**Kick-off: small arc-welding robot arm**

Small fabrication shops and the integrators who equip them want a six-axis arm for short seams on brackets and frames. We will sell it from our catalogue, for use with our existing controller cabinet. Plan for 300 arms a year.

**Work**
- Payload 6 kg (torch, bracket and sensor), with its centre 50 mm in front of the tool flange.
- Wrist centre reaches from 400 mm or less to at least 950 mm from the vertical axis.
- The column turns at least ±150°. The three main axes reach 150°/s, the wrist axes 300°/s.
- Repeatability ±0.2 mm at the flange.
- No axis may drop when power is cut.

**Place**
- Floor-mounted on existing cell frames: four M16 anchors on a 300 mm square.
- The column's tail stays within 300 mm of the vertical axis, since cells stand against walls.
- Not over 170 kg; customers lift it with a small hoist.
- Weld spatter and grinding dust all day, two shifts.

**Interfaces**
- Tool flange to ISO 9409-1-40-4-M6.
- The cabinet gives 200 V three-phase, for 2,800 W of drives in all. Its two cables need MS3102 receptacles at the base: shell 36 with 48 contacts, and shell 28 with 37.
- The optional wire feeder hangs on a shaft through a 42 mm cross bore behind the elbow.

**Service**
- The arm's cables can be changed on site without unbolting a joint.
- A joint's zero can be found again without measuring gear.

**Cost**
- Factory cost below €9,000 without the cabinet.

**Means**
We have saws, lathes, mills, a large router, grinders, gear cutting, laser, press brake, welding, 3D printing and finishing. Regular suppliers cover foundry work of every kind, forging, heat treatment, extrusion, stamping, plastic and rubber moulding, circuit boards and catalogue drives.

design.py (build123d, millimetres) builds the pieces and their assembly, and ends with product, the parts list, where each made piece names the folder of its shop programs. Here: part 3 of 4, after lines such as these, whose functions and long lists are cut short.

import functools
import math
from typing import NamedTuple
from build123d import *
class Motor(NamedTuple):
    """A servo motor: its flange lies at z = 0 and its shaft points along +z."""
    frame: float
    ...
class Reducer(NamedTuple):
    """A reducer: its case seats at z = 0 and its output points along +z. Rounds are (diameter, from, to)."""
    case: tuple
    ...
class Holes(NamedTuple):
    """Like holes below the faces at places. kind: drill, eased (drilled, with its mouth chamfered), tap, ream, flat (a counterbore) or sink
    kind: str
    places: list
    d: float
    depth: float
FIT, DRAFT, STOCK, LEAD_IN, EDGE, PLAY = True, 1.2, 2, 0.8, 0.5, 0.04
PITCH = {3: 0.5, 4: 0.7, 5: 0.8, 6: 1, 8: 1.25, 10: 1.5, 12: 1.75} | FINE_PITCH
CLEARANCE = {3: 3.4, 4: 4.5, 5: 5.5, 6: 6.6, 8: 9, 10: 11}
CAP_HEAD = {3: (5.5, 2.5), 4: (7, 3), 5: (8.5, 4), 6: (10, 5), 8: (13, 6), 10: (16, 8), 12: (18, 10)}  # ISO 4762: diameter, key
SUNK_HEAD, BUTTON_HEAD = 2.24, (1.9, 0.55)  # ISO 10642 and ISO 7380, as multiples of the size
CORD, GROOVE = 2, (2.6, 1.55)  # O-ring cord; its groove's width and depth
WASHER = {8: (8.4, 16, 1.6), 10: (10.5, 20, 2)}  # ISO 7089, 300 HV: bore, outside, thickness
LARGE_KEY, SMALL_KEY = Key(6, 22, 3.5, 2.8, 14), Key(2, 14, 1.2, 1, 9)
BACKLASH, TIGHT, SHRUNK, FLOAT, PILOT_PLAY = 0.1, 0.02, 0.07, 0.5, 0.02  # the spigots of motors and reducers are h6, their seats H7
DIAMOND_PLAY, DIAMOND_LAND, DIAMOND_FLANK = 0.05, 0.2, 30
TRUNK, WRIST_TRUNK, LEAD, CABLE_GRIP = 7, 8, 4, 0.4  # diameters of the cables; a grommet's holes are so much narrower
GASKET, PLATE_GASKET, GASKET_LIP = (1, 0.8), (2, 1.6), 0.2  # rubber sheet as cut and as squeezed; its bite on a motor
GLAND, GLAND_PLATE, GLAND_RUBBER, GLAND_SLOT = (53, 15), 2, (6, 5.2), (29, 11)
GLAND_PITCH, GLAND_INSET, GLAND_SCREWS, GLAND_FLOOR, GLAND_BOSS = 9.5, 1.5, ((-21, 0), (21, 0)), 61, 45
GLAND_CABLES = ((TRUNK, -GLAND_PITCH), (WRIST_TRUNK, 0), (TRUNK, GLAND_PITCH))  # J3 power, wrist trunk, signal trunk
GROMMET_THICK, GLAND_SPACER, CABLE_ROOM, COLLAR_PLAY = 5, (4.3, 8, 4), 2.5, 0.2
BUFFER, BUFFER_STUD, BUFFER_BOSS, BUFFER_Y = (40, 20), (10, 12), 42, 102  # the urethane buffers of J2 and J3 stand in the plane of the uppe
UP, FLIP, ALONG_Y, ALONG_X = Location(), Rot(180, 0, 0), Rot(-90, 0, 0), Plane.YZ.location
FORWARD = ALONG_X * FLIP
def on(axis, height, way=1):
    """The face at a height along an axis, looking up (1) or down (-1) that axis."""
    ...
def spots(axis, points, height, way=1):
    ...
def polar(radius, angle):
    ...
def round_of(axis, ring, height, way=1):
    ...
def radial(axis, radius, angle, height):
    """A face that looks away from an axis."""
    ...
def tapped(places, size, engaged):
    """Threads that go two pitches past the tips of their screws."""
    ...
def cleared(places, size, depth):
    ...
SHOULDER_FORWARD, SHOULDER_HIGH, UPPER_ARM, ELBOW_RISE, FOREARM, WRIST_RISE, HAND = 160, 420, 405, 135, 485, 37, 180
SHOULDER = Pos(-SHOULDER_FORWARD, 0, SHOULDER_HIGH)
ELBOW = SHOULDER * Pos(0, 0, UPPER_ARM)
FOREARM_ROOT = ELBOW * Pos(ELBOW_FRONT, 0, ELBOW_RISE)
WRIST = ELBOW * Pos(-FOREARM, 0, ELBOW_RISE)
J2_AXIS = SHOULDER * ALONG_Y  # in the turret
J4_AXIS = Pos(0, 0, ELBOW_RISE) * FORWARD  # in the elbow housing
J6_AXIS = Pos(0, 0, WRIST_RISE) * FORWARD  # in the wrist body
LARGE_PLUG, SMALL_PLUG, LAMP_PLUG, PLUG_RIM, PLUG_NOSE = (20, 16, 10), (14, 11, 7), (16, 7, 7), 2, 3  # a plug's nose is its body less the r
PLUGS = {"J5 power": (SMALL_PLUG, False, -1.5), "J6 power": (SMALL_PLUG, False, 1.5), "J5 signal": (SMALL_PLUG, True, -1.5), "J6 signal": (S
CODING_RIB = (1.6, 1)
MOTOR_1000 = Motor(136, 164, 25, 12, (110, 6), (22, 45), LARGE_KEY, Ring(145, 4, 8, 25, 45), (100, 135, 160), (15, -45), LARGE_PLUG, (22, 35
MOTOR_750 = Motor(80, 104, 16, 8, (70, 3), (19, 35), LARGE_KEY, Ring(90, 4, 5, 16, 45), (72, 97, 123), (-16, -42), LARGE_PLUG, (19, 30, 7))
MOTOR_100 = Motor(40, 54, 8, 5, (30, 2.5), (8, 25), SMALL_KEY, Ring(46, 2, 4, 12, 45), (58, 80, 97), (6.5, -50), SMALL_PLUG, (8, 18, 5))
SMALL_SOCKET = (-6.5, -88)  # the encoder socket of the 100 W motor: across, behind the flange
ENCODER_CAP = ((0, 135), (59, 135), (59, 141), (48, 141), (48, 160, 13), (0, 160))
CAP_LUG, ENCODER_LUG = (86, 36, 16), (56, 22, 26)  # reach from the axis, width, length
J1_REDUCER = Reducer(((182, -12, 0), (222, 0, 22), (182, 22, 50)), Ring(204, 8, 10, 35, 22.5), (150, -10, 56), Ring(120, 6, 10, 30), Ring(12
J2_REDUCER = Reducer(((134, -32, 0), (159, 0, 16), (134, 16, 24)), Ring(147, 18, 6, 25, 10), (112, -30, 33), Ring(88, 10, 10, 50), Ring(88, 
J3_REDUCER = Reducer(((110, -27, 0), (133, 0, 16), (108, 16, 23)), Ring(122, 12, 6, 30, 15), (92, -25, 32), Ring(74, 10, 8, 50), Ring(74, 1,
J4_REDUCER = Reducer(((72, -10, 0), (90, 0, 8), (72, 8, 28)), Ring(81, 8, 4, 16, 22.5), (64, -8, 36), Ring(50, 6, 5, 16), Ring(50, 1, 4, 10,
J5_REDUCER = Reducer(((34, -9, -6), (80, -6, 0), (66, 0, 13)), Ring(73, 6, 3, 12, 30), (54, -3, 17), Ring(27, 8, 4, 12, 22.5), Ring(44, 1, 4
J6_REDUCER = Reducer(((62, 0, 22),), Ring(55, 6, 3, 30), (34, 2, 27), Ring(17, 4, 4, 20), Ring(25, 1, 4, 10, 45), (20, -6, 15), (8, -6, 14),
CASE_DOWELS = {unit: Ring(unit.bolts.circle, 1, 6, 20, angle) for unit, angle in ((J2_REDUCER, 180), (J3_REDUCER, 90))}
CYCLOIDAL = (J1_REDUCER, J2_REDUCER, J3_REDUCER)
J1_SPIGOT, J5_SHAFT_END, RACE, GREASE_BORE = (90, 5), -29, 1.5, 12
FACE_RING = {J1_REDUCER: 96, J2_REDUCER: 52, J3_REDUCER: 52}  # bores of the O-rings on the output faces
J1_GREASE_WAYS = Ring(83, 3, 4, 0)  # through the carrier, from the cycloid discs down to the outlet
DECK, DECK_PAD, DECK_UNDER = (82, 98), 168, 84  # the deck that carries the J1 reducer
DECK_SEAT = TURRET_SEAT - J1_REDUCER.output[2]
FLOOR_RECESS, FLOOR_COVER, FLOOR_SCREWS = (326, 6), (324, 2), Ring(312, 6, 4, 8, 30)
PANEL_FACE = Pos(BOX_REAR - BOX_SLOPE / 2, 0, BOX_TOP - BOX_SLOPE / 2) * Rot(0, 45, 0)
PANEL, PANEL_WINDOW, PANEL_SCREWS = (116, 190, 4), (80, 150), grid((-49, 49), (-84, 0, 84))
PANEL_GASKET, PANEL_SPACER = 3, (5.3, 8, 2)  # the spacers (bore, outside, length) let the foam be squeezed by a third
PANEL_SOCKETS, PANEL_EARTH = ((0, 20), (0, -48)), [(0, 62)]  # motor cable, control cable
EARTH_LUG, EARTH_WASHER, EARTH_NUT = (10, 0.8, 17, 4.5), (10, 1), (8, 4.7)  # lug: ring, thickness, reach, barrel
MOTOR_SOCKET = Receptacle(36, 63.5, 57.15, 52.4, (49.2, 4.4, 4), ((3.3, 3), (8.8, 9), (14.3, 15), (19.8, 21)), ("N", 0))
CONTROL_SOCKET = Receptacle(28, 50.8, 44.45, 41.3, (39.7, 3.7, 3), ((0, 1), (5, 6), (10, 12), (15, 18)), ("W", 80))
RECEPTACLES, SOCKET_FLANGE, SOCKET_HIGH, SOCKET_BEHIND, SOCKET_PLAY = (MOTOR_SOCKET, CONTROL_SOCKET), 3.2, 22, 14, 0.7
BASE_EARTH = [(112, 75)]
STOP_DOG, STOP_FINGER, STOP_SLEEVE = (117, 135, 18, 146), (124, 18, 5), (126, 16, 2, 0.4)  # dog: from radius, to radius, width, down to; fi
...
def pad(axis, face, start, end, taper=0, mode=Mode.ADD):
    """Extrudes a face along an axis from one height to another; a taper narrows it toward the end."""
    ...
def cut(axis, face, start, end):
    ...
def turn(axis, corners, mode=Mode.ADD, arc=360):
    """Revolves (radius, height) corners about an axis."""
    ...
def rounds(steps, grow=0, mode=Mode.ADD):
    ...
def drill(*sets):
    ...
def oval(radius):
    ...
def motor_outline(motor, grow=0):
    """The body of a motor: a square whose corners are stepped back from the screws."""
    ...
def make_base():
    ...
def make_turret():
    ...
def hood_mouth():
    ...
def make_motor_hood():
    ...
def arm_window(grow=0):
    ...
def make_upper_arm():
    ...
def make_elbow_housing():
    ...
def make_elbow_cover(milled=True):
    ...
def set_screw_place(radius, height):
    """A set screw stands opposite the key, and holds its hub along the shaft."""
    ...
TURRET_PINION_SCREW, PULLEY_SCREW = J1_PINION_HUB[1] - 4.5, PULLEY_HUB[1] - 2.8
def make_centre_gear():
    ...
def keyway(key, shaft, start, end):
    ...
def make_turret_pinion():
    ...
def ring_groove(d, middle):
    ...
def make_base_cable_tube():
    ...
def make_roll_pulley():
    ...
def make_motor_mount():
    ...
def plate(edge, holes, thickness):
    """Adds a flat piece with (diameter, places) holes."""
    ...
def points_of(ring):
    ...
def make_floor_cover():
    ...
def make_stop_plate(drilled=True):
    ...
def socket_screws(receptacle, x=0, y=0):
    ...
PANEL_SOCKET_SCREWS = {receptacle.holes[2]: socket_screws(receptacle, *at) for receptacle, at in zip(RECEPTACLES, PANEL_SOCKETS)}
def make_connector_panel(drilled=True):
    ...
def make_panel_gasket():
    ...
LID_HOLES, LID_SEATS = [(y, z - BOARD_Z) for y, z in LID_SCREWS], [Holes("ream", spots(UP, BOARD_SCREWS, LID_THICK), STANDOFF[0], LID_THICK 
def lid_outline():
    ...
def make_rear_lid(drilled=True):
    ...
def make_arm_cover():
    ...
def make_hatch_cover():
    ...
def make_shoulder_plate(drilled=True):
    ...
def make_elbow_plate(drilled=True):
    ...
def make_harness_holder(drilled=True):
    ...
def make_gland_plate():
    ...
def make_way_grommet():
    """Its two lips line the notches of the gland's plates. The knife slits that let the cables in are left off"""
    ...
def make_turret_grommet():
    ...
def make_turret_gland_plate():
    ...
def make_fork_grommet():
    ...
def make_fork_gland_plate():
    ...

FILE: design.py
# ---- Gaskets: they keep spatter and dust out of the rooms of cables, plugs and board

def make_gasket(edge, opening, screws, hole=CLEARANCE[4], thickness=GASKET[0]):
    with BuildPart() as gasket:
        plate(edge - opening, [(hole, screws)], thickness)
    return gasket.part


def make_hood_gasket():
    opening = oblong(0, HOOD_WINDOW[0] + 8, -HOOD_MOUTH[0] / 2, HOOD_MOUTH[0] / 2, 8)
    return make_gasket(oblong(HOOD_NOTCH[0], HOOD_FLANGE[0], -HOOD_NOTCH[1] / 2, HOOD_NOTCH[1] / 2), opening, HOOD_SCREWS, PANEL_SPACER[1] + 0.5, PANEL_GASKET)


def make_hood_seal():
    half, top = HOOD_WIDE / 2 - 2, HOOD_SIDE[-1][1]
    return make_gasket(oblong(-half, half, HOOD_RIM, top), hood_mouth(), [], thickness=HOOD_SEAL)


def make_lid_gasket():
    wide, floor, roof = REAR_WINDOW
    return make_gasket(lid_outline(), centred(wide, roof - floor, 2), LID_HOLES)


def make_arm_gasket():
    side, corner, _ = ARM_COVER
    return make_gasket(centred(side, side, corner), arm_window(), ARM_COVER_HOLES)


def make_hatch_gasket():
    return make_gasket(slot(*HATCH), slot(*HATCH_WINDOW), HATCH_SCREWS)


def make_elbow_gasket():
    (front, _, _), _, (rear, _), *_ = BAY_ROOM
    opening = outline(ELBOW_ROOM_PLAN) + oblong(front, rear, *BAY_ROOM_Y) - [disc(COVER_BOSS, x, y) for x, y in ELBOW_COVER_SCREWS]
    return make_gasket(outline(ELBOW_COVER_PLAN), opening, ELBOW_COVER_SCREWS)


def make_oval_gasket():
    return make_gasket(oval(OVAL_COVER[0][0]), oval(OVAL_ROOM[0][0]) - [disc(OVAL_BOSS, x, y) for x, y in OVAL_SCREWS], OVAL_SCREWS)


def make_plate_gasket(d, motor, screws):
    """One of two halves behind an end plate: they close round the motor and its encoder lead, and shut the plate's notch."""
    opening = motor_outline(motor, -GASKET_LIP) + oblong(-d, d, -d, 0) + disc(LEAD - CABLE_GRIP, plug_places(motor)[1].position.X)
    return make_gasket(disc(d), opening, points_of(screws)[:2], CLEARANCE[3], PLATE_GASKET[0])


def make_shoulder_gasket():
    return make_plate_gasket(SHOULDER_D, MOTOR_1000, SHOULDER_PLATE_SCREWS)


def make_barrel_gasket():
    return make_plate_gasket(ELBOW_PLATE_D, MOTOR_750, ELBOW_PLATE_SCREWS)


def make_battery_board():
    with BuildPart() as board:
        plate(centred(*BOARD[:2]), [(3.2, BOARD_SCREWS), CELL_PEGS], BOARD[2])
    return board.part


# ---- Bought parts, with the outer sizes of their class and their insides as plain rounds

ROTOR_GAP = 0.5


def rotor_rounds(motor):
    """Shaft, magnets, brake disc and code disc."""
    stator, brake, end = motor.ends
    return ((motor.shaft[0], 5 - end, motor.shaft[1]), (0.55 * motor.frame, 6 - stator, -motor.flange - 4), (0.65 * motor.frame, -stator - 12, -stator - 8), (0.5 * motor.frame, -brake - 10, -brake - 8))


def motor_cavity(motor):
    shaft, *discs = rotor_rounds(motor)
    rounds([shaft], PLAY / 2, Mode.SUBTRACT)
    for d, start, end in discs:
        cut(UP, disc(d + 2 * ROTOR_GAP), start - PLAY, end + PLAY)


def plug_places(motor):
    """The power socket and the encoder socket: z points out of them, and x along the lead."""
    aside = lambda across, behind: Pos(motor.frame / 2, across, behind) * Rot(0, 90, 0)
    if motor is MOTOR_100:
        return aside(*motor.socket), aside(*SMALL_SOCKET)
    reach, front = (CAP_LUG[0], -motor.ends[1]) if motor is MOTOR_1000 else (ENCODER_LUG[0], ENCODER_LUG[2] - motor.ends[2])
    return aside(*motor.socket), Pos(reach - 8, 0, front) * Rot(0, 0, 90)


def nose_outline(size, signal, code, grow=0):
    """A plug's nose, keyed by a cut corner: signal plugs have the other one, and fit no power socket. A coded one has a groove, and a rib opposite."""
    (x, y), (wide, high) = (side / 2 - PLUG_RIM + grow for side in size[:2]), CODING_RIB
    groove, rib = ([(code + way * side * (wide / 2 - way * grow), -way * y + rise) for side, rise in ((-1, 0), (-1, high), (1, high), (1, 0))] * bool(code) for way in (1, -1))
    return outline([(-u if signal else u, v) for u, v in ((-x, -y), *groove, (x, -y), (x, y - 2), (x - 2, y), *rib, (-x, y))])


def socket(place, size=SMALL_PLUG, signal=False, code=0):
    cut(place, nose_outline(size, signal, code), 0, -PLUG_NOSE)


def face_groove(bore_d, height):
    turn(UP, [(bore_d / 2 + CORD / 2 + r * GROOVE[0] / 2, height + z) for r, z in ((-1, -GROOVE[1]), (1, -GROOVE[1]), (1, 0), (-1, 0))], Mode.SUBTRACT)


def make_stator(motor):
    with BuildPart() as stator:
        pad(UP, centred(min(motor.frame, 130), min(motor.frame, 130)), -motor.flange, 0)
        pad(UP, disc(motor.corners), -motor.flange, 0, mode=Mode.INTERSECT)
        pad(UP, motor_outline(motor), -motor.ends[0], -motor.flange)
        pad(UP, disc(motor.spigot[0] - PILOT_PLAY), 0, motor.spigot[1])
        motor_cavity(motor)
        cut(UP, disc(motor.seal[1]), motor.spigot[1] - motor.seal[2], motor.spigot[1])
        drill(cleared(round_of(UP, motor.bolts, 0), motor.bolts.size, motor.flange))
        socket(plug_places(motor)[0], motor.plug)
        if motor is not MOTOR_100:
            face_groove(motor.spigot[0] + 2, 0)
    return stator.part


def make_brake(motor):
    with BuildPart() as brake:
        pad(UP, motor_outline(motor), -motor.ends[1], -motor.ends[0])
        motor_cavity(motor)
    return brake.part


def make_encoder(motor):
    _, start, end = motor.ends
    with BuildPart() as encoder:
        if motor is MOTOR_1000:
            turn(FLIP, ENCODER_CAP)
            pad(UP, oblong(40, CAP_LUG[0], -CAP_LUG[1] / 2, CAP_LUG[1] / 2, 2), -start - CAP_LUG[2], -start)
        else:
            pad(UP, motor_outline(motor), -end, -start)
        if motor is MOTOR_750:
            pad(UP, oblong(30, ENCODER_LUG[0], -ENCODER_LUG[1] / 2, ENCODER_LUG[1] / 2, 2), -end, ENCODER_LUG[2] - end)
        motor_cavity(motor)
        socket(plug_places(motor)[1], signal=True)
    return encoder.part


def key_place(key, shaft, middle):
    return radial(UP, shaft / 2 - key.sunk, 0, middle)


def motor_key(motor):
    return key_place(motor.key, motor.shaft[0], motor.shaft[1] - motor.key.at)


J5_INPUT_KEY = key_place(SMALL_KEY, MOTOR_100.shaft[0], J5_SHAFT_END + SMALL_KEY.at)


def key_seat(place, key):
    cut(place, slot(key.length, key.side), 0, key.side)


def make_rotor(motor):
    d, length = motor.shaft
    with BuildPart() as rotor:
        rounds(rotor_rounds(motor)[1:])
        pad(UP, disc(d - 0.02), rotor_rounds(motor)[0][1], length)
        key_seat(motor_key(motor), motor.key)
    return rotor.part


def make_key(size):
    with BuildPart() as key:
        pad(UP, slot(size.length, size.side), 0, size.side)
    return key.part


def make_plug(size, signal=False, code=0):
    with BuildPart() as plug:
        pad(UP, centred(*size[:2], 1.5), 0, size[2])
        pad(UP, nose_outline(size, signal, code, 0.01), 0, -PLUG_NOSE)
    return plug.part


def output_rounds(unit):
    d, start, end = unit.output
    middle = (start + unit.case[-1][2]) / 2
    return (unit.output, (d + 2 * RACE, middle - 3, middle + 3))


def drive_rounds(unit):
    d, start, end = unit.drive
    cam = max(start, unit.output[1]) + 2
    shaft = [(MOTOR_100.shaft[0] - 0.02, J5_SHAFT_END, start)] if unit is J5_REDUCER else []
    return (unit.drive, (d + 4 * RACE, cam, cam + 5), *shaft)


def make_case(unit):
    with BuildPart() as case:
        rounds([(d - PILOT_PLAY, start, end) for d, start, end in unit.case])
        rounds(output_rounds(unit) + drive_rounds(unit), PLAY, Mode.SUBTRACT)
        if unit in FACE_RING:
            cut(UP, disc(unit.output[0]), unit.case[0][1], unit.output[1])
            ring_groove(unit.case[0][0], -6)
        elif unit is J4_REDUCER:
            cut(UP, disc(unit.drive[0] + 2), unit.case[0][1], unit.output[1])
        start, end = max(unit.case)[1:]
        drill(cleared(round_of(UP, unit.bolts, end), unit.bolts.size, end - start))
        if unit in CASE_DOWELS:
            dowel = CASE_DOWELS[unit]
            drill(Holes("flat", round_of(UP, dowel, 0, -1), dowel.size, dowel.length / 2))
    return case.part


OUTPUT_GRIP = {J1_REDUCER: DECK_SEAT - DECK_UNDER, J4_REDUCER: TUBE_WEB - J4_FACE, J5_REDUCER: WRIST_SCREW_SEAT - J5_FACE, J6_REDUCER: HAND - TOOL_RECESS[1] - J6_FACE,
               **{unit: ARM_BACK - sinks.depth + WASHER[unit.out_bolts.size][2] - seat - unit.output[2] for (_, unit, seat), sinks in zip(ARM_JOINTS, ARM_COUNTERBORES)}}


def output_taps(unit):
    return [tapped(round_of(UP, unit.out_bolts, unit.output[2]), unit.out_bolts.size, unit.out_bolts.length - OUTPUT_GRIP[unit])]


def drive_taps(unit):
    if unit is J1_REDUCER:
        return [tapped(round_of(UP, J1_WHEEL_SCREWS, unit.drive[1], -1), 5, J1_WHEEL_SCREWS.length - J1_WHEEL_SCREW_SEAT + J1_WHEEL_PILOT)]
    return [tapped(round_of(UP, ROLL_PULLEY_SCREWS, unit.drive[1], -1), 3, ROLL_PULLEY_SCREWS.length - ROLL_PULLEY_WEB[1] + ROLL_PULLEY_PILOT)] * (unit is J4_REDUCER)


def make_output(unit):
    (d, start, end), race = output_rounds(unit)
    with BuildPart() as output:
        rounds([(d - PLAY, start, end), race])
        if unit is J1_REDUCER:
            pad(UP, disc(J1_SPIGOT[0] - PLAY), end, end + J1_SPIGOT[1])
            for x, y in points_of(J1_GREASE_WAYS):
                cut(UP, disc(J1_GREASE_WAYS.size, x, y), start, end + J1_SPIGOT[1])
        rounds(drive_rounds(unit), PLAY, Mode.SUBTRACT)
        if unit in (J1_REDUCER, J4_REDUCER):
            cut(UP, disc(unit.bore[0]), start, end + J1_SPIGOT[1])
        if unit in (J2_REDUCER, J3_REDUCER):
            cut(UP, disc(GREASE_BORE), start, end)
        if unit in FACE_RING:
            face_groove(FACE_RING[unit], end)
        below = 0 if unit in CYCLOIDAL else 1
        drill(*output_taps(unit), Holes("flat", round_of(UP, unit.dowel, end), unit.dowel.size, unit.dowel.length / 2 + below))
    return output.part


def make_drive(unit):
    (d, start, end), *others = drive_rounds(unit)
    with BuildPart() as drive:
        rounds([(d - 0.02, start, end), *others])
        if unit is J5_REDUCER:
            key_seat(J5_INPUT_KEY, SMALL_KEY)
        else:
            cut(UP, disc(unit.bore[0]), *unit.bore[1:])
        if unit in (J2_REDUCER, J3_REDUCER, J6_REDUCER):
            keyway(SMALL_KEY if unit is J6_REDUCER else LARGE_KEY, *unit.bore)
        drill(*drive_taps(unit))
    return drive.part


def make_bearing_ring(size, outer):
    """One ring of a ball bearing; the row of balls is a rib on the inner ring"""
    (bore_d, outside, wide), gap = size, PLAY * outer
    middle = (bore_d + outside) / 4
    race = [(middle - 1 + gap, 0), (middle - 1 + gap, wide / 3 - gap), (middle + 1 + gap, wide / 3 - gap), (middle + 1 + gap, 2 * wide / 3 + gap), (middle - 1 + gap, 2 * wide / 3 + gap), (middle - 1 + gap, wide)]
    edge = (outside - TIGHT if outer else bore_d) / 2
    with BuildPart() as ring:
        turn(UP, [*race, (edge, wide), (edge, 0)])
    return ring.part


def make_lip_seal(size):
    lip, rim, wide = size[0] / 2 - 0.15, size[1] / 2 + 0.15, size[2]
    with BuildPart() as seal:
        turn(UP, ((rim, 0), (rim, wide), (lip + 1, wide), (lip, 2), (lip + 1, 1), (lip + 2.5, 1), (lip + 2.5, wide - 2), (rim - 2, wide - 2), (rim - 2, 0)))
    return seal.part


def make_o_ring(bore_d):
    with BuildPart() as ring:
        Torus((bore_d + CORD) / 2, CORD / 2)
    return ring.part


def make_belt(d, centres):
    """It runs from a pulley of this diameter to the motor's. Only the teeth of its free spans are drawn"""
    (wide, thick), (groove, _) = BELT, PULLEY_GROOVE
    lean = math.degrees(math.asin((d - PULLEY_D) / 2 / centres))
    with BuildPart() as belt:
        for grow, mode in ((thick, Mode.ADD), (0.02, Mode.SUBTRACT)):
            with BuildSketch():
                with BuildLine():
                    for x, r, angles in ((0, d / 2, (90 - lean, 180, lean - 90)), (centres, PULLEY_D / 2, (lean - 90, 0, 90 - lean))):
                        ThreePointArc(*(Vector(polar(r + grow, angle)) + (x, 0) for angle in angles))
                    for angle in (90 - lean, lean - 90):
                        Line(polar(d / 2 + grow, angle), Vector(polar(PULLEY_D / 2 + grow, angle)) + (centres, 0))
                make_face()
            extrude(amount=wide, dir=(0, 0, 1), mode=mode)
        with BuildSketch():
            with Locations([Rot(0, 0, -side * lean) * Pos(along, side * (d / 2 - 0.4)) for side in (-1, 1) for along in range(3 * BELT_PITCH, centres - 2 * BELT_PITCH, BELT_PITCH)]):
                Circle(groove / 2 - 0.1)
        extrude(amount=wide)
    return belt.part


def make_screw(kind, size, length):
    r, (head, key), tip = size / 2, CAP_HEAD[size], 0.6 * PITCH[size]
    shank = [(0, -length), (r - tip, -length), (r, tip - length)]
    if kind == "Cap screw":
        top, rest = size, [(r, 0), (head / 2, 0), (head / 2, 0.9 * size), (0.45 * head, size)]
    elif kind == "Button screw":
        top, key, rest = BUTTON_HEAD[1] * size, 0.62 * size, [(r, 0), (BUTTON_HEAD[0] * r, 0), (BUTTON_HEAD[0] * r, 0.08 * size), (1.5 * r, 0.35 * size), (0.8 * r, BUTTON_HEAD[1] * size)]
    elif kind == "Countersunk screw":
        top, key, rest = 0, 0.62 * size, [(r, r - SUNK_HEAD * r), (SUNK_HEAD * r, 0)]
    else:
        top, key, rest = 0, size / 2, [(r, 0)]
    with BuildPart() as screw:
        turn(UP, [*shank, *rest, (0, top)])
        with BuildSketch(Plane.XY.offset(top)):
            RegularPolygon(key / 2, 6, major_radius=False)
        extrude(amount=-0.45 * size, mode=Mode.SUBTRACT)
    return screw.part


def make_dowel(ring):
    """A diamond pin: its round shank lies below z = 0, and the lands of its head face along y."""
    r, tip, half, land = ring.size / 2, ring.size / 8, ring.length / 2, DIAMOND_LAND * ring.size / 2
    shank, head = r + TIGHT / 2, r - DIAMOND_PLAY / 2
    high = math.sqrt(head ** 2 - land ** 2)
    wide = land + high * math.tan(math.radians(DIAMOND_FLANK))
    with BuildPart() as dowel:
        turn(UP, ((0, 0), (head, 0), (head, half - tip), (head - tip, half), (0, half)))
        point_at = wide / math.tan(math.radians(DIAMOND_FLANK))
        pad(UP, outline(((wide, 0), (0, point_at), (-wide, 0), (0, -point_at))), 0, half, mode=Mode.INTERSECT)
        turn(UP, ((0, -half), (shank - tip, -half), (shank, tip - half), (shank, 0), (0, 0)))
    return dowel.part


def make_buffer(size):
    (d, high), (stud, long) = size, BUFFER_STUD
    with BuildPart() as buffer:
        turn(UP, ((0, -long), (stud / 2, -long), (stud / 2, 0), (d / 2, 0), (d / 2, high, 2), (0, high)))
    return buffer.part


def make_stop_sleeve():
    """A tube, as it lies stretched round the finger."""
    (_, long, wall, grip), wide, thick = STOP_SLEEVE, STOP_FINGER[1], STOP_PLATE[3]
    with BuildPart() as sleeve:
        pad(UP, centred(wide + 2 * wall, thick + 2 * wall, wall), 0, long)
        cut(UP, centred(wide - grip, thick - grip), 0, long)
    return sleeve.part


def make_nipple():
    thread, long, across, ball, high = NIPPLE
    with BuildPart() as nipple:
        turn(UP, ((0, -long), (thread / 2, -long), (thread / 2, 0), (ball / 2 - 0.8, 0), (ball / 2 - 0.8, high - 4), (ball / 2, high - 2.5), (ball / 2 - 1.2, high), (0, high)))
        with BuildSketch():
            RegularPolygon(across / 2, 6, major_radius=False)
        extrude(amount=high / 3)
    return nipple.part


def make_spacer(size):
    with BuildPart() as spacer:
        plate(disc(size[1]), [(size[0], [(0, 0)])], size[2])
    return spacer.part

def make_panel_socket(kind):
    thick, r = SOCKET_FLANGE, kind.thread / 2
    with BuildPart() as receptacle:
        pad(UP, centred(kind.flange, kind.flange, 4), 0, thick)
        rounds(((kind.barrel, -SOCKET_BEHIND, 0), (kind.thread, thick, SOCKET_HIGH)))
        cut(UP, disc(kind.thread - 6), thick + 2, SOCKET_HIGH)
        pad(Rot(0, 0, kind.key[1]), oblong(r - 5, r - 2, -1.5, 1.5), thick + 2, SOCKET_HIGH - 2)
        with BuildSketch(Plane.XY.offset(thick + 2)):
            with Locations([polar(radius, 360 * k / count) for radius, count in kind.pins for k in range(count)]):
                Circle(0.8)
        extrude(amount=8)
        drill(Holes("drill", spots(UP, socket_screws(kind), thick), kind.holes[1], thick))
    return receptacle.part


def make_socket_block(size, foot, screws, sockets):
    """The cores of a harness end in its contacts. The next leads plug into its top, where a finger reaches them."""
    long, wide, high = size
    with BuildPart() as block:
        pad(UP, centred(long, wide, 2), 0, high)
        pad(UP, oblong(*foot, 2), 0, BLOCK_FOOT)
        drill(cleared(spots(UP, screws, BLOCK_FOOT), 4, BLOCK_FOOT))
        for name, at in sockets.items():
            socket(Pos(*at, high), *PLUGS[name])
    return block.part


def make_clip(bore_d, arm=CLIP_ARM):
    """A cushioned P-clip: the screw is at the origin, and the cables run along y."""
    wide, thick = CLIP_BAND
    with BuildPart() as clip:
        pad(SIDE, disc(bore_d + 2 * thick, arm, bore_d / 2 + thick), -wide / 2, wide / 2)
        pad(UP, oblong(-wide / 2, arm, -wide / 2, wide / 2), 0, 2 * thick)
        cut(SIDE, disc(bore_d, arm, bore_d / 2 + thick), -wide, wide)
        cut(UP, disc(CLEARANCE[4]), 0, 2 * thick)
    return clip.part


def make_lamp_holder():
    (d, high), (thread, long) = LAMP_FOOT, LAMP_THREAD
    with BuildPart() as holder:
        turn(UP, ((0, -long), (thread / 2, -long), (thread / 2, 0), (d / 2, 0), (d / 2, high, 1), (0, high)))
        pad(UP, disc(LAMP_LENS[0] - 4 + TIGHT), high, high + 4)
    return holder.part


def make_lamp_lens():
    d, high = LAMP_LENS
    with BuildPart() as lens:
        turn(UP, ((0, 4), (d / 2 - 2, 4), (d / 2 - 2, 0), (d / 2, 0), (d / 2, high, d / 2 - 0.5), (0, high)))
    return lens.part


def make_nut(size, across, high):
    with BuildPart() as nut:
        with BuildSketch():
            RegularPolygon(across / 2, 6, major_radius=False)
            Circle(size / 2, mode=Mode.SUBTRACT)
        extrude(amount=high)
    return nut.part


def make_lock_washer():
    with BuildPart() as washer:
        plate(disc(EARTH_WASHER[0]), [(CLEARANCE[5], [(0, 0)])], EARTH_WASHER[1])
    return washer.part


def make_earth_lug():
    ring, thick, reach, barrel = EARTH_LUG
    with BuildPart() as lug:
        pad(UP, oblong(0, reach, -barrel / 2, barrel / 2), 0, thick)
        pad(Pos(0, 0, barrel / 2 + thick / 2) * ALONG_X, disc(barrel), reach / 2, reach)
        plate(disc(ring), [(CLEARANCE[5], [(0, 0)])], thick)
    return lug.part


def make_standoff():
    with BuildPart() as standoff:
        pad(UP, disc(STANDOFF[0]), 0, STANDOFF[1])
        cut(UP, disc(3), 0, STANDOFF[1])
    return standoff.part


# ---- Where the drives stand

class Joint(NamedTuple):
    motor: Motor
    motor_at: Location
    unit: Reducer
    unit_at: Location
    carrier: str  # the body that holds motor and reducer case
    driven: str  # the body on the reducer's output


JOINTS = {"J1": Joint(MOTOR_750, J1_MOTOR, J1_REDUCER, J1_FRAME, "turret", "base"),
          "J2": Joint(MOTOR_1000, J2_MOTOR, J2_REDUCER, J2_FRAME, "turret", "upper arm"),
          "J3": Joint(MOTOR_750, ELBOW * J3_MOTOR, J3_REDUCER, ELBOW * J3_FRAME, "elbow", "upper arm"),
          "J4": Joint(MOTOR_100, ELBOW * J4_MOTOR, J4_REDUCER, ELBOW * J4_FRAME, "elbow", "forearm"),
          "J5": Joint(MOTOR_100, WRIST * J5_MOTOR, J5_REDUCER, WRIST * J5_FRAME, "forearm", "wrist"),
          "J6": Joint(MOTOR_100, WRIST * J6_MOTOR, J6_REDUCER, WRIST * J6_FRAME, "wrist", "flange")}
J1, J2, J3, J4, J5, J6 = JOINTS.values()
# The J1 pinion stands half a tooth off, so that a gap faces its wheel
ROTOR_AT = {name: joint.motor_at for name, joint in JOINTS.items()} | {"J1": J1.motor_at * Rot(0, 0, 180 / J1_PINION.teeth), "J5": J5.motor_at * Rot(0, 0, 180), "J6": J6.unit_at * Pos(0, 0, J6_MOTOR_SEAT - J6_SEAT)}
KEYS = {name: ROTOR_AT[name] * motor_key(joint.motor) for name, joint in JOINTS.items()} | {"J5 input": J5.unit_at * J5_INPUT_KEY}
J1_WHEEL_AT, J1_BEARING_AT = Pos(0, 0, J1_WHEEL_Z), Pos(0, 0, J1_WHEEL_Z + J1_WHEEL_SHOULDER[1])
J1_PINION_AT = on(ROTOR_AT["J1"], J1_MOTOR_SEAT - J1_PINION_Z, -1)
ROLL_PULLEY_AT = ELBOW * on(J4_AXIS, ROLL_PULLEY_FACE, -1)
PULLEYS = [*(WRIST * on(Pos(x, 0, 0) * ALONG_Y, PULLEY_AT, -1) for x in (0, FORK_LONG)), on(J4.motor_at, J4_PULLEY_AT)]
BELT_AT = PULLEY_FLANGE[1] + (PULLEY_WIDE - BELT[0]) / 2
CHEEKS = [WRIST * on(ALONG_Y, way * FORK_Y[1], way) for way in (-1, 1)]
OVAL_COVERS = [on(cheek, GASKET[1]) for cheek in CHEEKS]
TRUNNION_AT = WRIST * on(ALONG_Y, J5_BEARING_AT + J5_BEARING[2], -1)
LID_FACE, ARM_WINDOW_FACE = Pos(0, 0, BOARD_Z) * on(ALONG_X, REAR_BLOCK[1]), SHOULDER * on(SIDE * Pos(ARM_WINDOW_AT), -ARM_BACK, -1)
PANEL_AT, LID_AT, ARM_COVER_AT = on(PANEL_FACE, PANEL_SPACER[2]), on(LID_FACE, GASKET[1]), on(ARM_WINDOW_FACE, GASKET[1])
SHOULDER_PLATE_AT, ELBOW_PLATE_AT = (on(axis, end - PLATE_GASKET[1] - END_PLATE) for axis, end in ((J2_AXIS, SHOULDER_ENDS[0]), (ELBOW * ALONG_Y, ELBOW_ENDS[0])))
BOARD_AT = on(LID_AT, LID_THICK - STANDOFF[1], -1) * Rot(0, 0, 180)
COVER_AT, NOSE_AT = ELBOW * Pos(0, 0, ELBOW_TOP + GASKET[1]), WRIST * J6_AXIS
LAMP_PLACE = COVER_AT * Pos(*LAMP_AT, ELBOW_COVER_THICK)
SOCKETS = spots(PANEL_AT, PANEL_SOCKETS, PANEL[2])
EARTHS = [*spots(PANEL_AT, PANEL_EARTH, 0, -1), *spots(UP, BASE_EARTH, DECK[0], -1), *spots(SHOULDER * SIDE, [ARM_EARTH], -EARTH_SEAT, -1),
          on(Pos(TURRET_EARTH), TURRET_EARTH_SEAT) * Rot(0, 0, 90), on(LID_AT * Pos(LID_EARTH) * Rot(0, 0, 90), 0, -1)]
LUGS = [on(place, EARTH_WASHER[1]) for place in EARTHS]
HOLDER_AT = on(UP, GEAR_BOSS[1] + HOLDER_SPACER[2])
GLANDS, GLAND_TOP = [J2_WAY, ELBOW * J3_WAY], GLAND_FLOOR + GLAND_PLATE + GLAND_RUBBER[1]
GLAND_SEATS = {"turret": (TURRET_GLAND, on(HOLDER_AT, HOLDER_THICK)), "fork": (FORK_GLAND, WRIST * FORK_GLAND_AT)}
GROMMETS, FOLLOWERS = ({name: on(seat, height) for name, (_, seat) in GLAND_SEATS.items()} for height in (GLAND_SPACER[2] / 2, GLAND_SPACER[2]))
HATCH_FACES = [SHOULDER * on(hatch, ARM_BACK) for hatch in HATCHES]
HATCH_COVERS = [on(face, GASKET[1]) for face in HATCH_FACES]
JUNCTION_PLACE, WRIST_BLOCK_PLACE = ELBOW * Pos(JUNCTION_AT), WRIST * WRIST_BLOCK_AT
JUNCTION_PLUGS = {name: JUNCTION_PLACE * Pos(*at, JUNCTION[2]) for name, at in JUNCTION_SOCKETS.items()}
WRIST_PLUGS = {name: WRIST_BLOCK_PLACE * Pos(*at, WRIST_BLOCK[2]) for name, at in WRIST_SOCKETS.items()}
BUFFERS = [J2_BUFFERS[0], *(ELBOW * place for place in J3_BUFFERS)]
J4_TUBE_AT = FOREARM_ROOT * on(FORWARD, TUBE_WEB, -1)
STANDOFFS = spots(LID_AT, BOARD_SCREWS, LID_THICK, -1)
CLIPS = {"base": on(Pos(BASE_CLIPS[1]), BASE_CLIP_SEAT, -1) * Rot(0, 0, -90), "pair": on(Pos(BASE_CLIPS[0]), BASE_CLIP_SEAT, -1) * Rot(0, 0, 90),
         "arm": SHOULDER * on(SIDE * Pos(ARM_CLIP), -CLIP_SEAT, -1), "elbow": ELBOW * on(Pos(ELBOW_CLIP), ELBOW_CLIP_SEAT) * Rot(0, 0, 90),
         "cheek": WRIST * on(CHEEK_CLIP, FORK_Y[1] + HOLDER_SPACER[2]), "hub": WRIST * on(HUB_CLIP, WRIST_SCREW_SEAT + HUB_SPACER[2])}


def moved(frame, places, height=0):
    return [on(frame * place, height) for place in places]


def bolted(ring, places):
    return "Cap screw", ring.size, ring.length, places


def case_bolts(joint):
    start, end = max(joint.unit.case)[1:]
    return bolted(joint.unit.bolts, round_of(joint.unit_at, joint.unit.bolts, *((end, 1) if end else (start, -1))))


def output_bolts(joint):
    return bolted(joint.unit.out_bolts, round_of(joint.unit_at, joint.unit.out_bolts, joint.unit.output[2] + OUTPUT_GRIP[joint.unit]))


def motor_bolts(joint):
    ring = joint.motor.bolts._replace(length=10) if joint in (J4, J5) else joint.motor.bolts
    return bolted(ring, round_of(joint.motor_at, ring, -joint.motor.flange, -1))


def clip_screws(length, *names):
    return "Button screw", 4, length, [on(CLIPS[name], 2 * CLIP_BAND[1]) for name in names]


def gland_screws(name, kind, length):
    gland, _ = GLAND_SEATS[name]
    return kind, 4, length, spots(FOLLOWERS[name], gland.screws, gland.plate)


def pulley_screw(pulley):
    return "Set screw", 3, 5, [pulley * set_screw_place(PULLEY_HUB[0] / 2, PULLEY_SCREW)]


# What each set of screws holds: (body, kind, size, length, places). Screws go in with thread locker, grease plugs with sealant
SCREWS = {
    **{f"{name} case": (joint.carrier, *case_bolts(joint)) for name, joint in JOINTS.items()},
    **{f"{name} output": (joint.driven, *output_bolts(joint)) for name, joint in JOINTS.items()},
    **{f"{name} motor": (joint.carrier, *motor_bolts(joint)) for name, joint in JOINTS.items()},
    "floor cover": ("base", "Button screw", 4, FLOOR_SCREWS.length, round_of(UP, FLOOR_SCREWS, FLOOR_RECESS[1] - FLOOR_COVER[1], -1)),
    "base tube": ("base", *bolted(J1_TUBE_SCREWS, round_of(UP, J1_TUBE_SCREWS, DECK_UNDER - J1_TUBE_FLANGE[1], -1))),
    "base clip": ("base", *clip_screws(10, "base", "pair")),
    "panel": ("base", "Button screw", 5, 12, spots(PANEL_AT, PANEL_SCREWS, PANEL[2])),
    **{f"M{size} socket": ("base", "Button screw", size, 8, spots(PANEL_AT, points, PANEL[2] + SOCKET_FLANGE)) for size, points in PANEL_SOCKET_SCREWS.items()},
    "stop": ("base", "Button screw", 6, 25, spots(UP, STOP_SCREWS, STOP_SEAT + STOP_PLATE[3])),
    "earth": ("base", "Button screw", 5, 12, spots(PANEL_AT, PANEL_EARTH, PANEL[2])),
    "base earth": ("base", "Button screw", 5, 8, moved(UP, LUGS[1:2], EARTH_LUG[1])),
    "arm earth": ("upper arm", "Button screw", 5, 8, moved(UP, LUGS[2:3], EARTH_LUG[1])),
    "turret earth": ("turret", "Button screw", 5, 8, moved(UP, LUGS[3:4], EARTH_LUG[1])),
    "lid earth": ("turret", "Button screw", 5, 12, spots(LID_AT, [LID_EARTH], LID_THICK)),
    "turret gland": ("turret", *gland_screws("turret", "Cap screw", 16)),
    "fork gland": ("forearm", *gland_screws("fork", "Button screw", 16)),
    "cheek clip": ("forearm", *clip_screws(16, "cheek")),
    "hub clip": ("wrist", *clip_screws(30, "hub")),
    "hatch covers": ("upper arm", "Button screw", 4, 10, [place for cover in HATCH_COVERS for place in spots(cover, HATCH_SCREWS, ARM_COVER[2])]),
    "holder": ("turret", "Cap screw", 4, 20, spots(HOLDER_AT, HOLDER_SCREWS, HOLDER_THICK)),
    "roll tube": ("forearm", "Button screw", 3, J4_TUBE_SCREWS.length, round_of(J4_TUBE_AT, J4_TUBE_SCREWS, -J4_TUBE_FLANGE[1], -1)),
    "centre gear": ("J1 input", *bolted(J1_WHEEL_SCREWS, round_of(J1_WHEEL_AT, J1_WHEEL_SCREWS, J1_WHEEL_SCREW_SEAT))),
    "J1 pinion": ("J1 rotor", "Set screw", 5, 6, [J1_PINION_AT * set_screw_place(MOTOR_750.shaft[0] / 2 + 6, TURRET_PINION_SCREW)]),
    "J1 grease": ("base", "Set screw", 12, 12, moved(UP, [J1_DRAIN], -0.5)),
    "J2 grease": ("turret", "Set screw", 6, 6, moved(UP, [J2_DRAIN], -0.5)),
    "J3 grease": ("elbow", "Set screw", 6, 6, moved(ELBOW, [J3_DRAIN], -0.5)),
    "hub grease": ("upper arm", "Set screw", 6, 6, moved(SHOULDER, ARM_PLUGS)),
    "hood": ("turret", "Cap screw", 5, 16, spots(UP, HOOD_SCREWS, HOOD_SEAT)),
    "lid": ("turret", "Button screw", 4, 8, spots(LID_AT, LID_HOLES, LID_THICK)),
    "board": ("turret", "Button screw", 3, 8, spots(BOARD_AT, BOARD_SCREWS, BOARD[2])),
    "shoulder plate": ("turret", "Countersunk screw", 3, SHOULDER_PLATE_SCREWS.length, round_of(SHOULDER_PLATE_AT, SHOULDER_PLATE_SCREWS, 0, -1)),
    "J2 gland": ("turret", "Button screw", 4, 16, spots(GLANDS[0], GLAND_SCREWS, GLAND_TOP + GLAND_PLATE)),
    "J3 gland": ("elbow", "Button screw", 4, 16, spots(GLANDS[1], GLAND_SCREWS, GLAND_TOP + GLAND_PLATE)),
    "arm clip": ("upper arm", *clip_screws(8, "arm")),
    "arm cover": ("upper arm", "Button screw", 4, 10, spots(ARM_COVER_AT, ARM_COVER_HOLES, ARM_COVER[2])),
    "elbow plate": ("elbow", "Countersunk screw", 3, ELBOW_PLATE_SCREWS.length, round_of(ELBOW_PLATE_AT, ELBOW_PLATE_SCREWS, 0, -1)),
    "elbow cover": ("elbow", "Countersunk screw", 4, 16, spots(COVER_AT, ELBOW_COVER_SCREWS, ELBOW_COVER_THICK)),
    "junction": ("elbow", "Cap screw", 4, 12, spots(JUNCTION_PLACE, JUNCTION_SCREWS, BLOCK_FOOT)),
    "elbow clip": ("elbow", *clip_screws(10, "elbow")),
    "motor mount": ("elbow", "Cap screw", 4, 16, spots(ELBOW, MOUNT_HOLES, MOUNT_SEAT + MOUNT_EARS[1])),
    "roll pulley": ("J4 input", *bolted(ROLL_PULLEY_SCREWS, round_of(ROLL_PULLEY_AT, ROLL_PULLEY_SCREWS, ROLL_PULLEY_WEB[1]))),
    "J4 pulley": ("J4 rotor", *pulley_screw(PULLEYS[2])),
    "fork": ("forearm", *bolted(FORK_SCREWS, round_of(FOREARM_ROOT * FORWARD, FORK_SCREWS, TUBE_WAIST[-1][1], -1))),
    "trunnion": ("wrist", *bolted(TRUNNION_SCREWS, round_of(TRUNNION_AT, TRUNNION_SCREWS, -TRUNNION_FLANGE[1], -1))),
    "wrist block": ("forearm", "Cap screw", 4, 10, spots(WRIST_BLOCK_PLACE, WRIST_BLOCK_SCREWS, BLOCK_FOOT)),
    "motor plate": ("forearm", "Button screw", 4, MOTOR_PLATE_SCREWS.length, round_of(J5.motor_at, MOTOR_PLATE_SCREWS, MOTOR_PLATE[1])),
    "J5 pulley": ("J5 input", *pulley_screw(PULLEYS[0])),
    "motor pulley": ("J5 rotor", *pulley_screw(PULLEYS[1])),
    "near cover": ("forearm", "Cap screw", 4, 12, spots(OVAL_COVERS[0], OVAL_SCREWS, OVAL_SCREW_SEAT)),
    "far cover": ("forearm", "Cap screw", 4, 12, spots(OVAL_COVERS[1], OVAL_SCREWS, OVAL_SCREW_SEAT)),
    "nose": ("wrist", *bolted(COLLAR_SCREWS, round_of(NOSE_AT, COLLAR_SCREWS, COLLAR[2])))}
STANDARDS = {"Cap screw": "ISO4762 {} 12.9", "Button screw": "ISO7380 {}", "Countersunk screw": "ISO10642 {}", "Set screw": "ISO4026 {}"}


def screws(kind, size, length):
    screw = make_screw(kind, size, length)
    return [place * screw for _, *sort, places in SCREWS.values() if sort == [kind, size, length] for place in places]


def screw_names():
    names, counts = {}, {}
    for what, (_, kind, size, length, places) in SCREWS.items():
        piece = f"{kind} M{size}x{length}"
        names[what] = numbered(piece, len(places), counts.get(piece, 0) + 1)
        counts[piece] = counts.get(piece, 0) + len(places)
    return names


def numbered(piece, count, first=1):
    return [f"{piece}-{first + k}" for k in range(count)]


def copies(piece, places):
    return [place * piece for place in places]


def motors(motor):
    return [name for name, joint in JOINTS.items() if joint.motor is motor]


def stator_places(motor):
    return [JOINTS[name].motor_at for name in motors(motor)]


def oil_seals(motor):
    """Their lips face the gearing."""
    return copies(make_lip_seal(motor.seal), [on(place, motor.spigot[1], -1) for place in stator_places(motor)])


def coded_plugs(name):
    return copies(make_plug(*PLUGS[name]), [block[name] for block in (JUNCTION_PLUGS, WRIST_PLUGS) if name in block])


def dowel_place(axis, ring, height, way=1):
    """On the face that a dowel stands out of, with x along the radius."""
    return on(axis * Rot(0, 0, ring.start) * Pos(ring.circle / 2, 0), height, way)


def case_dowels(*joints):
    return [dowel_place(joint.unit_at, ring, 0, -1) * make_dowel(ring) for joint in joints for ring in [CASE_DOWELS[joint.unit]]]


def dowel_places(*joints):
    return [dowel_place(joint.unit_at, joint.unit.dowel, joint.unit.output[2], 1 if joint.unit in CYCLOIDAL else -1) for joint in joints]


def washers(joint):
    size = WASHER[joint.unit.out_bolts.size]
    return copies(make_spacer(size), moved(UP, output_bolts(joint)[-1], -size[2]))


def halves(gasket, plate_at):
    """Two like halves, between an end plate and its barrel."""
    return copies(gasket, [on(plate_at, END_PLATE + PLATE_GASKET[1] - PLATE_GASKET[0]), on(plate_at, END_PLATE + PLATE_GASKET[1], -1)])


def face_ring_places(*joints):
    return [on(joint.unit_at, joint.unit.output[2] - GROOVE[1] / 2) for joint in joints]


def motor_ring_places(*joints):
    return [on(joint.motor_at, -GROOVE[1] / 2) for joint in joints]


def seated(bore_d):
    """The bore of an O-ring as it lies, a little stretched, in a groove round a spigot."""
    return round(bore_d - GROOVE[1] - CORD, 1)


def plug_at(joint, which):
    return joint.motor_at * plug_places(joint.motor)[which]


# ---- The harness
# In the upper arm the cables run in greased, braided sleeves, which are left off

def point(place, x=0, y=0, z=0):
    return (place * Pos(x, y, z)).position


def cable(d, colour, *legs):
    """A cable through corners, each rounded to a radius of 3.2 diameters. A leg is (body, frame, corner, corner, ...)."""
    path = [(body, point(frame, *corner)) for body, frame, *corners in legs for corner in corners]
    ways = [(b - a).normalized() for (_, a), (_, b) in zip(path, path[1:])]
    through = [(*path[0], ways[0])]
    for (body, corner), before, after in zip(path[1:], ways, ways[1:]):
        back = 3.2 * d * math.tan(math.radians(before.get_angle(after)) / 2)
        through += [(body, corner - before * back, before), (body, corner + after * back, after)] if back > 0.1 else [(body, corner, before)]
    return {"d": d, "finish": colour, "through": [[body, list(at), list(way)] for body, at, way in (*through, (*path[-1], ways[-1]))]}


# Where the cables lie in a clip, as left and up from its middle: two of 7 mm under the wrist trunk, a pair, and the three in the order of their lanes in the arm
IN_CLIP, IN_PAIR_CLIP, IN_ARM_CLIP = ((3.6, -2.3), (-3.6, -2.3), (0, 4.2)), ((0, 3.5), (0, -3.5)), ((4, -2.1), (-3.5, -2.1), (0.5, 4.3))
BASE_LOOP = ((135, 44), (78, 44), (15, 115), (-108, 78), (-108, 7))


def beside(corners, left):
    """A flat line of corners, shifted to its left."""
    ways = [(Vector(b) - Vector(a)).normalized() for a, b in zip(corners, corners[1:])]
    mitres = [(a + b) / (1 + a.dot(b)) for a, b in zip(ways[:1] + ways, ways + ways[-1:])]
    return [(x - left * mitre.Y, y + left * mitre.X) for (x, y), mitre in zip(corners, mitres)]


def from_panel(which, pins, side, seat, hole):
    """From a socket of the connector panel through a clip, round the drum and up the J1 tube: 570 mm or more take J1's 170 degrees."""
    start, (left, up), (x, y) = point(SOCKETS[which], *pins, -SOCKET_BEHIND), seat, HOLDER_CABLES[hole]
    z = BASE_CLIP_SEAT - CLIP_BAND[1] - (CLIP_BORE if side > 0 else PAIR_CLIP) / 2 + up
    *loop, (last, _, _) = ((u, side * v, z) for u, v in beside(BASE_LOOP, left))
    return "base", UP, tuple(start), (start.X - start.Z + z, start.Y, z), *loop, (last, y, z), (x, y, z), (x, y, DECK_SEAT)


def from_holder(hole, z, *corners):
    return "turret", UP, (*HOLDER_CABLES[hole], z), *corners


def up_the_arm(k):
    """Through the J2 gland, round the shoulder hub, in slack loops up the arm, round the elbow hub and through the J3 gland."""
    (_, along), lane, (left, up) = GLAND_CABLES[k], ARM_LANES[k], IN_ARM_CLIP[k]
    about = lambda radius, turn_by, z=0: (polar(radius, turn_by)[0], lane, polar(radius, turn_by)[1] + z)
    loops = [(x, CLIP_SEAT + CLIP_BAND[1] + CLIP_BORE / 2 + up if middle == ARM_CLIP[0] + CLIP_ARM else lane, z) for (x, z), (middle, _) in zip(beside(ARM_LOOPS, left), ARM_LOOPS)]
    return (("turret", GLANDS[0], (along + 26, -61, 8), (along, GLAND_INSET, 8), (along, GLAND_INSET, lane)),
            ("upper arm", SHOULDER, about(HUB_LANES[0], 16), *loops, *(about(HUB_LANES[1], turn_by, UPPER_ARM) for turn_by in (-40, 0, 42))),
            ("elbow", GLANDS[1], (-along, GLAND_INSET, lane), (-along, GLAND_INSET, 32)))


def to_the_wrist(plug, across, up):
    """From the junction through a clip and the J4 tube, in a coil along the forearm tube, through the fork's gland to the wrist block."""
    (radius, turns, start, end), (x, y, z), near = COIL, point(ELBOW.inverse() * plug, z=SMALL_PLUG[2]), LEAD / 2
    phase, steps, lane, over = math.degrees(math.atan2(-up, across)), round(6 * turns), up * (13.75 - 2.25 * across), FORK_Y[1] + WRIST_BLOCK[2] / 2 + 0.5
    coil = [(*polar(radius, phase + 90 + 60 * k), start + (end - start) * k / steps) for k in range(steps + 1)]
    return (("elbow", ELBOW, (x, y, z), (x, y, z + 23 + 5 * up), *((along, near * across, ELBOW_RISE + near * up) for along in (-76, -100))),
            ("forearm", FOREARM_ROOT * FORWARD, (LEAD * across, -LEAD * up, start - 7), *coil, (FORK_LEADS * across, -FORK_LEADS * up, end + 7)),
            ("forearm", WRIST, (FORK_ROOM_END - 3, FORK_LEADS * across, FORK_LEADS * up), (167, LEAD * across, lane), (148.5, LEAD * across, lane), (148.5, over, lane), (WRIST_BLOCK_X + WRIST_BLOCK[0] / 2, over, lane)))

def out_of(body, plug, way, size=SMALL_PLUG):
    """Where a lead leaves its plug: along the plug's x (1 or -1), or out of its back (0)."""
    long, _, high = size
    return body, plug, (way * long / 2, 0, high / 2 if way else high)


def lead_end(joint, which, way):
    return out_of(joint.carrier, plug_at(joint, which), way, SMALL_PLUG if which else joint.motor.plug)


def to_board(name):
    return "turret", BOARD_AT, (*BOARD_SOCKETS[name], 32), (*BOARD_SOCKETS[name], BOARD[2])


def in_lead_clip(body, name, side, before, after):
    """One of the two J6 leads, from so far before a clip to so far after it."""
    return body, CLIPS[name], *((LEAD_CLIP_ARM + side * LEAD / 2, along, LEAD_CLIP / 2 + CLIP_BAND[1]) for along in (before, -after))


def backward(leg):
    return (*leg[:2], *leg[:1:-1])


def harness():
    power, signal, earth = "#d9741c plastic", "#2f4f9f plastic", "#9acd32 plastic"
    in_turret, in_elbow, in_fork, in_wrist = (lambda *corners, at=at: (*at, *corners) for at in (("turret", UP), ("elbow", ELBOW), ("forearm", WRIST), ("wrist", WRIST)))
    barrel, pins, way_z = (EARTH_LUG[2], 0, 2.7), -SOCKET_BEHIND, J3_CABLE_WAY[0] - GLAND_INSET
    under, top, over = JUNCTION_AT[2], JUNCTION_AT[2] + JUNCTION[2], FORK_Y[1] + WRIST_BLOCK[2] + SMALL_PLUG[2] / 2
    j5_power, j6_power, j5_signal, j6_signal, lamp = JUNCTION_PLUGS.values()
    lamp_x, lamp_y, lamp_z = point(ELBOW.inverse() * lamp, z=LAMP_PLUG[2])
    return [
        cable(3, earth, ("base", SOCKETS[0], (-4, 14, pins), (-4, 14, -32)), ("base", LUGS[0], (30, 0, 28), (30, 0, 2.7), barrel)),  # earth of the panel
        cable(3, earth, ("base", SOCKETS[0], (4, 14, pins), (4, 14, -52)), ("base", LUGS[1], (65, 0, 22), (38, 0, 2.7), barrel)),  # earth of the base
        cable(3, earth, ("upper arm", LUGS[2], (61.4, -7, 3.2), (50, -12, 2.7), (40, -12, 2.7), (28, 0, 2.7), barrel)),  # earth of the upper arm, out of the J3 lead at its clip
        cable(3, earth, ("turret", LUGS[3], barrel, (85, 0, 2.7), (85, 0, 34)), ("turret", LUGS[4], (28, 0, 2.7), barrel)),  # strap from the turret to its lid
        cable(TRUNK, power, from_panel(0, (4, 5), 1, IN_CLIP[1], 0), from_holder(0, 300, (61, -16, 300)), lead_end(J1, 0, 1)),  # J1 power
        cable(TRUNK, power, from_panel(0, (0, -12), -1, IN_PAIR_CLIP[0], 3), from_holder(3, 268, (-87, -4, 315), (-87, -8, 366), (-87, -8, 405)), lead_end(J2, 0, -1)),  # J2 power
        cable(TRUNK, power, from_panel(0, (4, -4), 1, IN_CLIP[0], 1), from_holder(1, 315), *up_the_arm(0), in_elbow((45, 0.5, way_z + 4), (45, 0.5, 16)), lead_end(J3, 0, -1)),  # J3 power
        cable(WRIST_TRUNK, power, from_panel(0, (-5, 1), 1, IN_CLIP[2], 2), from_holder(2, 300), *up_the_arm(1), in_elbow((-14, -2, way_z), (-14, -2, under))),  # wrist trunk
        cable(TRUNK, signal, from_panel(1, (0, 0), -1, IN_PAIR_CLIP[1], 4), from_holder(4, 280, (0, -70, 280), (0, -70, 224), (165, -70, 224)), to_board("trunk in")),  # signal trunk
        cable(LEAD, signal, lead_end(J1, 1, 0), in_turret((58, 0, 292), (58, 47, 285), (58, 47, 226), (165, 47, 226)), to_board("J1")),  # J1 encoder
        cable(LEAD, signal, lead_end(J2, 1, 0), in_turret((-82, -66, 420), (-35, -62, 365), (-35, -62, 220), (165, -62, 220)), to_board("J2")),  # J2 encoder
        cable(TRUNK, signal, backward(to_board("trunk on")), in_turret((165, 68, 224), (-8, 68, 224), (-24, 18, 295)), *up_the_arm(2), in_elbow((-42, 0, way_z), (-42, 0, under))),  # signal trunk, on
        cable(LEAD, signal, lead_end(J3, 1, 0), in_elbow((48, 5, 0), (48, 5, 110), (JUNCTION_AT[0] + JUNCTION[0] / 2, 8, 110))),  # J3 encoder
        cable(LEAD, power, in_elbow((-6, 16, top), (-6, 16, 183), (-53, 55.5, 183)), lead_end(J4, 0, 0)),  # J4 power
        cable(LEAD, signal, in_elbow((-15, 16, top), (-15, 16, 176), (-15, 42.5, 176)), lead_end(J4, 1, 0)),  # J4 encoder
        *(cable(2, colour, in_elbow((lamp_x, lamp_y + y, lamp_z), (lamp_x, lamp_y + y, z), (-72, lamp_y + y, z), (-72, 102, z), (-95, 102, z), (-95, LAMP_AT[1], z), (LAMP_AT[0] + LAMP_THREAD[0] / 2, LAMP_AT[1], z)))
          for colour, y, z in (("red plastic", 1.2, 173), ("black plastic", -1.2, 176))),  # lamp
        cable(LEAD, power, *to_the_wrist(j5_power, -1, -1)),  # J5 power
        cable(LEAD, signal, *to_the_wrist(j5_signal, 1, -1)),  # J5 encoder
        cable(LEAD, power, *to_the_wrist(j6_power, 1, 1)),  # J6 power
        cable(LEAD, signal, *to_the_wrist(j6_signal, -1, 1)),  # J6 encoder
        # The motors' own leads are plugged on outside, and come out with them. Those of J6 have a loop between two clips for the bend of J5
        cable(LEAD, power, out_of("forearm", WRIST_PLUGS["J5 power"], 1), in_fork((101.5, over, -6.5)), lead_end(J5, 0, 1)),
        cable(LEAD, signal, out_of("forearm", WRIST_PLUGS["J5 signal"], 1), in_fork((101.5, over, 6.5)), lead_end(J5, 1, 1)),
        cable(LEAD, power, out_of("forearm", WRIST_PLUGS["J6 power"], -1), in_fork((40, over, -6.5)), in_lead_clip("forearm", "cheek", -1, 6, 19), in_fork((-14, 61, -32), (-33, 60, -18), (-33, 60, 4)),
              in_wrist((-1, 60, -2)), in_lead_clip("wrist", "hub", -1, 19, 8), in_wrist((-20, -3, 10.5), (-36, -6.5, 13.5)), lead_end(J6, 0, 1)),
        cable(LEAD, signal, out_of("forearm", WRIST_PLUGS["J6 signal"], -1), in_fork((37.5, over, 6.5)), in_lead_clip("forearm", "cheek", 1, 9, 17), in_fork((-10, 65, -28), (-27, 66, -15), (-27, 66, 8)),
              in_wrist((3, 66, 2)), in_lead_clip("wrist", "hub", 1, 19, 9), lead_end(J6, 1, 1))]


if __name__ == "__main__":
    assembly = Compound(children=[
        Location() * make_base(),  # Base-1
        on(UP, FLOOR_RECESS[1], -1) * make_floor_cover(),  # Floor cover-1
        PANEL_FACE * make_panel_gasket(),  # Panel gasket-1
        PANEL_AT * make_connector_panel(),  # Connector panel-1
        *copies(make_spacer(PANEL_SPACER), spots(PANEL_FACE, PANEL_SCREWS, 0) + spots(UP, HOOD_SCREWS, REAR_TOP)),  # Panel spacer
        SOCKETS[0] * make_panel_socket(MOTOR_SOCKET),  # Motor socket-1
        SOCKETS[1] * make_panel_socket(CONTROL_SOCKET),  # Control socket-1
        *copies(make_lock_washer(), EARTHS),  # Lock washer
        *copies(make_earth_lug(), LUGS),  # Earth lug
        *copies(make_nut(5, *EARTH_NUT), moved(UP, [LUGS[0], LUGS[4]], EARTH_LUG[1])),  # Earth nut
        Pos(0, 0, STOP_SEAT) * make_stop_plate(),  # Stop plate-1
        Pos(STOP_SLEEVE[0], 0, STOP_SEAT + STOP_PLATE[3] / 2) * ALONG_X * make_stop_sleeve(),  # Stop sleeve-1
        Pos(0, 0, DECK_UNDER) * make_base_cable_tube(),  # Base cable tube-1
        Location() * make_turret(),  # Turret-1
        J1_INLET * make_nipple(),  # Grease nipple-1
        *copies(make_buffer(BUFFER), BUFFERS),  # Buffer
        J2_BUFFERS[1] * make_buffer(LARGE_BUFFER),  # Large buffer-1
        Location() * make_motor_hood(),  # Motor hood-1
        on(UP, REAR_TOP) * make_hood_gasket(),  # Hood gasket-1
        on(ALONG_X, HOOD_SIDE[0][0] - HOOD_SEAL) * make_hood_seal(),  # Hood seal-1
        LID_FACE * make_lid_gasket(),  # Lid gasket-1
        LID_AT * make_rear_lid(),  # Rear lid-1
        *copies(make_standoff(), STANDOFFS),  # Standoff
        BOARD_AT * make_battery_board(),  # Battery board-1
        *copies(make_spacer(HOLDER_SPACER), [*spots(UP, HOLDER_SCREWS, GEAR_BOSS[1]), WRIST * on(CHEEK_CLIP, FORK_Y[1])]),  # Holder spacer
        HOLDER_AT * make_harness_holder(),  # Harness holder-1
        GROMMETS["turret"] * make_turret_grommet(),  # Turret grommet-1
        FOLLOWERS["turret"] * make_turret_gland_plate(),  # Turret gland plate-1
        *copies(make_spacer(GLAND_SPACER), [place for gland, seat in GLAND_SEATS.values() for place in spots(seat, gland.screws, 0)]),  # Gland spacer
        *copies(make_way_grommet(), moved(UP, GLANDS, GLAND_TOP - GLAND_RUBBER[1] / 2)),  # Way grommet
        *copies(make_gland_plate(), [on(gland, height) for gland in GLANDS for height in (GLAND_FLOOR, GLAND_TOP)]),  # Gland plate
        GROMMETS["fork"] * make_fork_grommet(),  # Fork grommet-1
        FOLLOWERS["fork"] * make_fork_gland_plate(),  # Fork gland plate-1
        J1_WHEEL_AT * make_centre_gear(),  # Centre gear-1
        J1_PINION_AT * make_turret_pinion(),  # Turret pinion-1
        J1_BEARING_AT * make_bearing_ring(J1_BEARING, False),  # Gear bearing inner ring-1
        J1_BEARING_AT * make_bearing_ring(J1_BEARING, True),  # Gear bearing outer ring-1
        on(J1_FRAME, -TURRET_UNDER.steps[2][1], -1) * make_lip_seal(J1_SEAL),  # Turret lip seal-1
        SHOULDER_PLATE_AT * make_shoulder_plate(),  # Shoulder plate-1
        *halves(make_shoulder_gasket(), SHOULDER_PLATE_AT),  # Shoulder gasket
        SHOULDER * make_upper_arm(),  # Upper arm-1
        ARM_COVER_AT * make_arm_cover(),  # Arm cover-1
        ARM_WINDOW_FACE * make_arm_gasket(),  # Arm gasket-1
        *copies(make_hatch_cover(), HATCH_COVERS),  # Hatch cover
        *copies(make_hatch_gasket(), HATCH_FACES),  # Hatch gasket
        *washers(J2),  # Washer M10
        *washers(J3),  # Washer M8
        *copies(make_clip(CLIP_BORE), [CLIPS["base"], CLIPS["arm"]]),  # Cable clip
        CLIPS["pair"] * make_clip(PAIR_CLIP),  # Pair clip-1
        CLIPS["elbow"] * make_clip(WRIST_CLIP),  # Wrist clip-1
        *copies(make_clip(LEAD_CLIP, LEAD_CLIP_ARM), [CLIPS["cheek"], CLIPS["hub"]]),  # Lead clip
        WRIST * on(HUB_CLIP, WRIST_SCREW_SEAT) * make_spacer(HUB_SPACER),  # Hub spacer-1
        ELBOW * make_elbow_housing(),  # Elbow housing-1
        COVER_AT * make_elbow_cover(),  # Elbow cover-1
        on(ELBOW, ELBOW_TOP) * make_elbow_gasket(),  # Elbow gasket-1
        ELBOW_PLATE_AT * make_elbow_plate(),  # Elbow plate-1
        *halves(make_barrel_gasket(), ELBOW_PLATE_AT),  # Barrel gasket
        LAMP_PLACE * make_lamp_holder(),  # Lamp holder-1
        on(LAMP_PLACE, LAMP_FOOT[1]) * make_lamp_lens(),  # Lamp lens-1
        on(LAMP_PLACE, -ELBOW_COVER_THICK, -1) * make_nut(LAMP_THREAD[0], *LAMP_NUT),  # Lamp nut-1
        JUNCTION_PLACE * make_socket_block(JUNCTION, JUNCTION_FOOT, JUNCTION_SCREWS, JUNCTION_SOCKETS),  # Junction block-1
        WRIST_BLOCK_PLACE * make_socket_block(WRIST_BLOCK, WRIST_BLOCK_FOOT, WRIST_BLOCK_SCREWS, WRIST_SOCKETS),  # Wrist block-1
        J4.motor_at * make_motor_mount(),  # Motor mount-1
        ROLL_PULLEY_AT * make_roll_pulley(),  # Roll pulley-1
        ELBOW * on(J4_AXIS, J4_MOTOR_SEAT + J4_PULLEY_AT + BELT_AT) * make_belt(ROLL_PULLEY_D, J4_MOTOR_Y),  # Roll belt-1
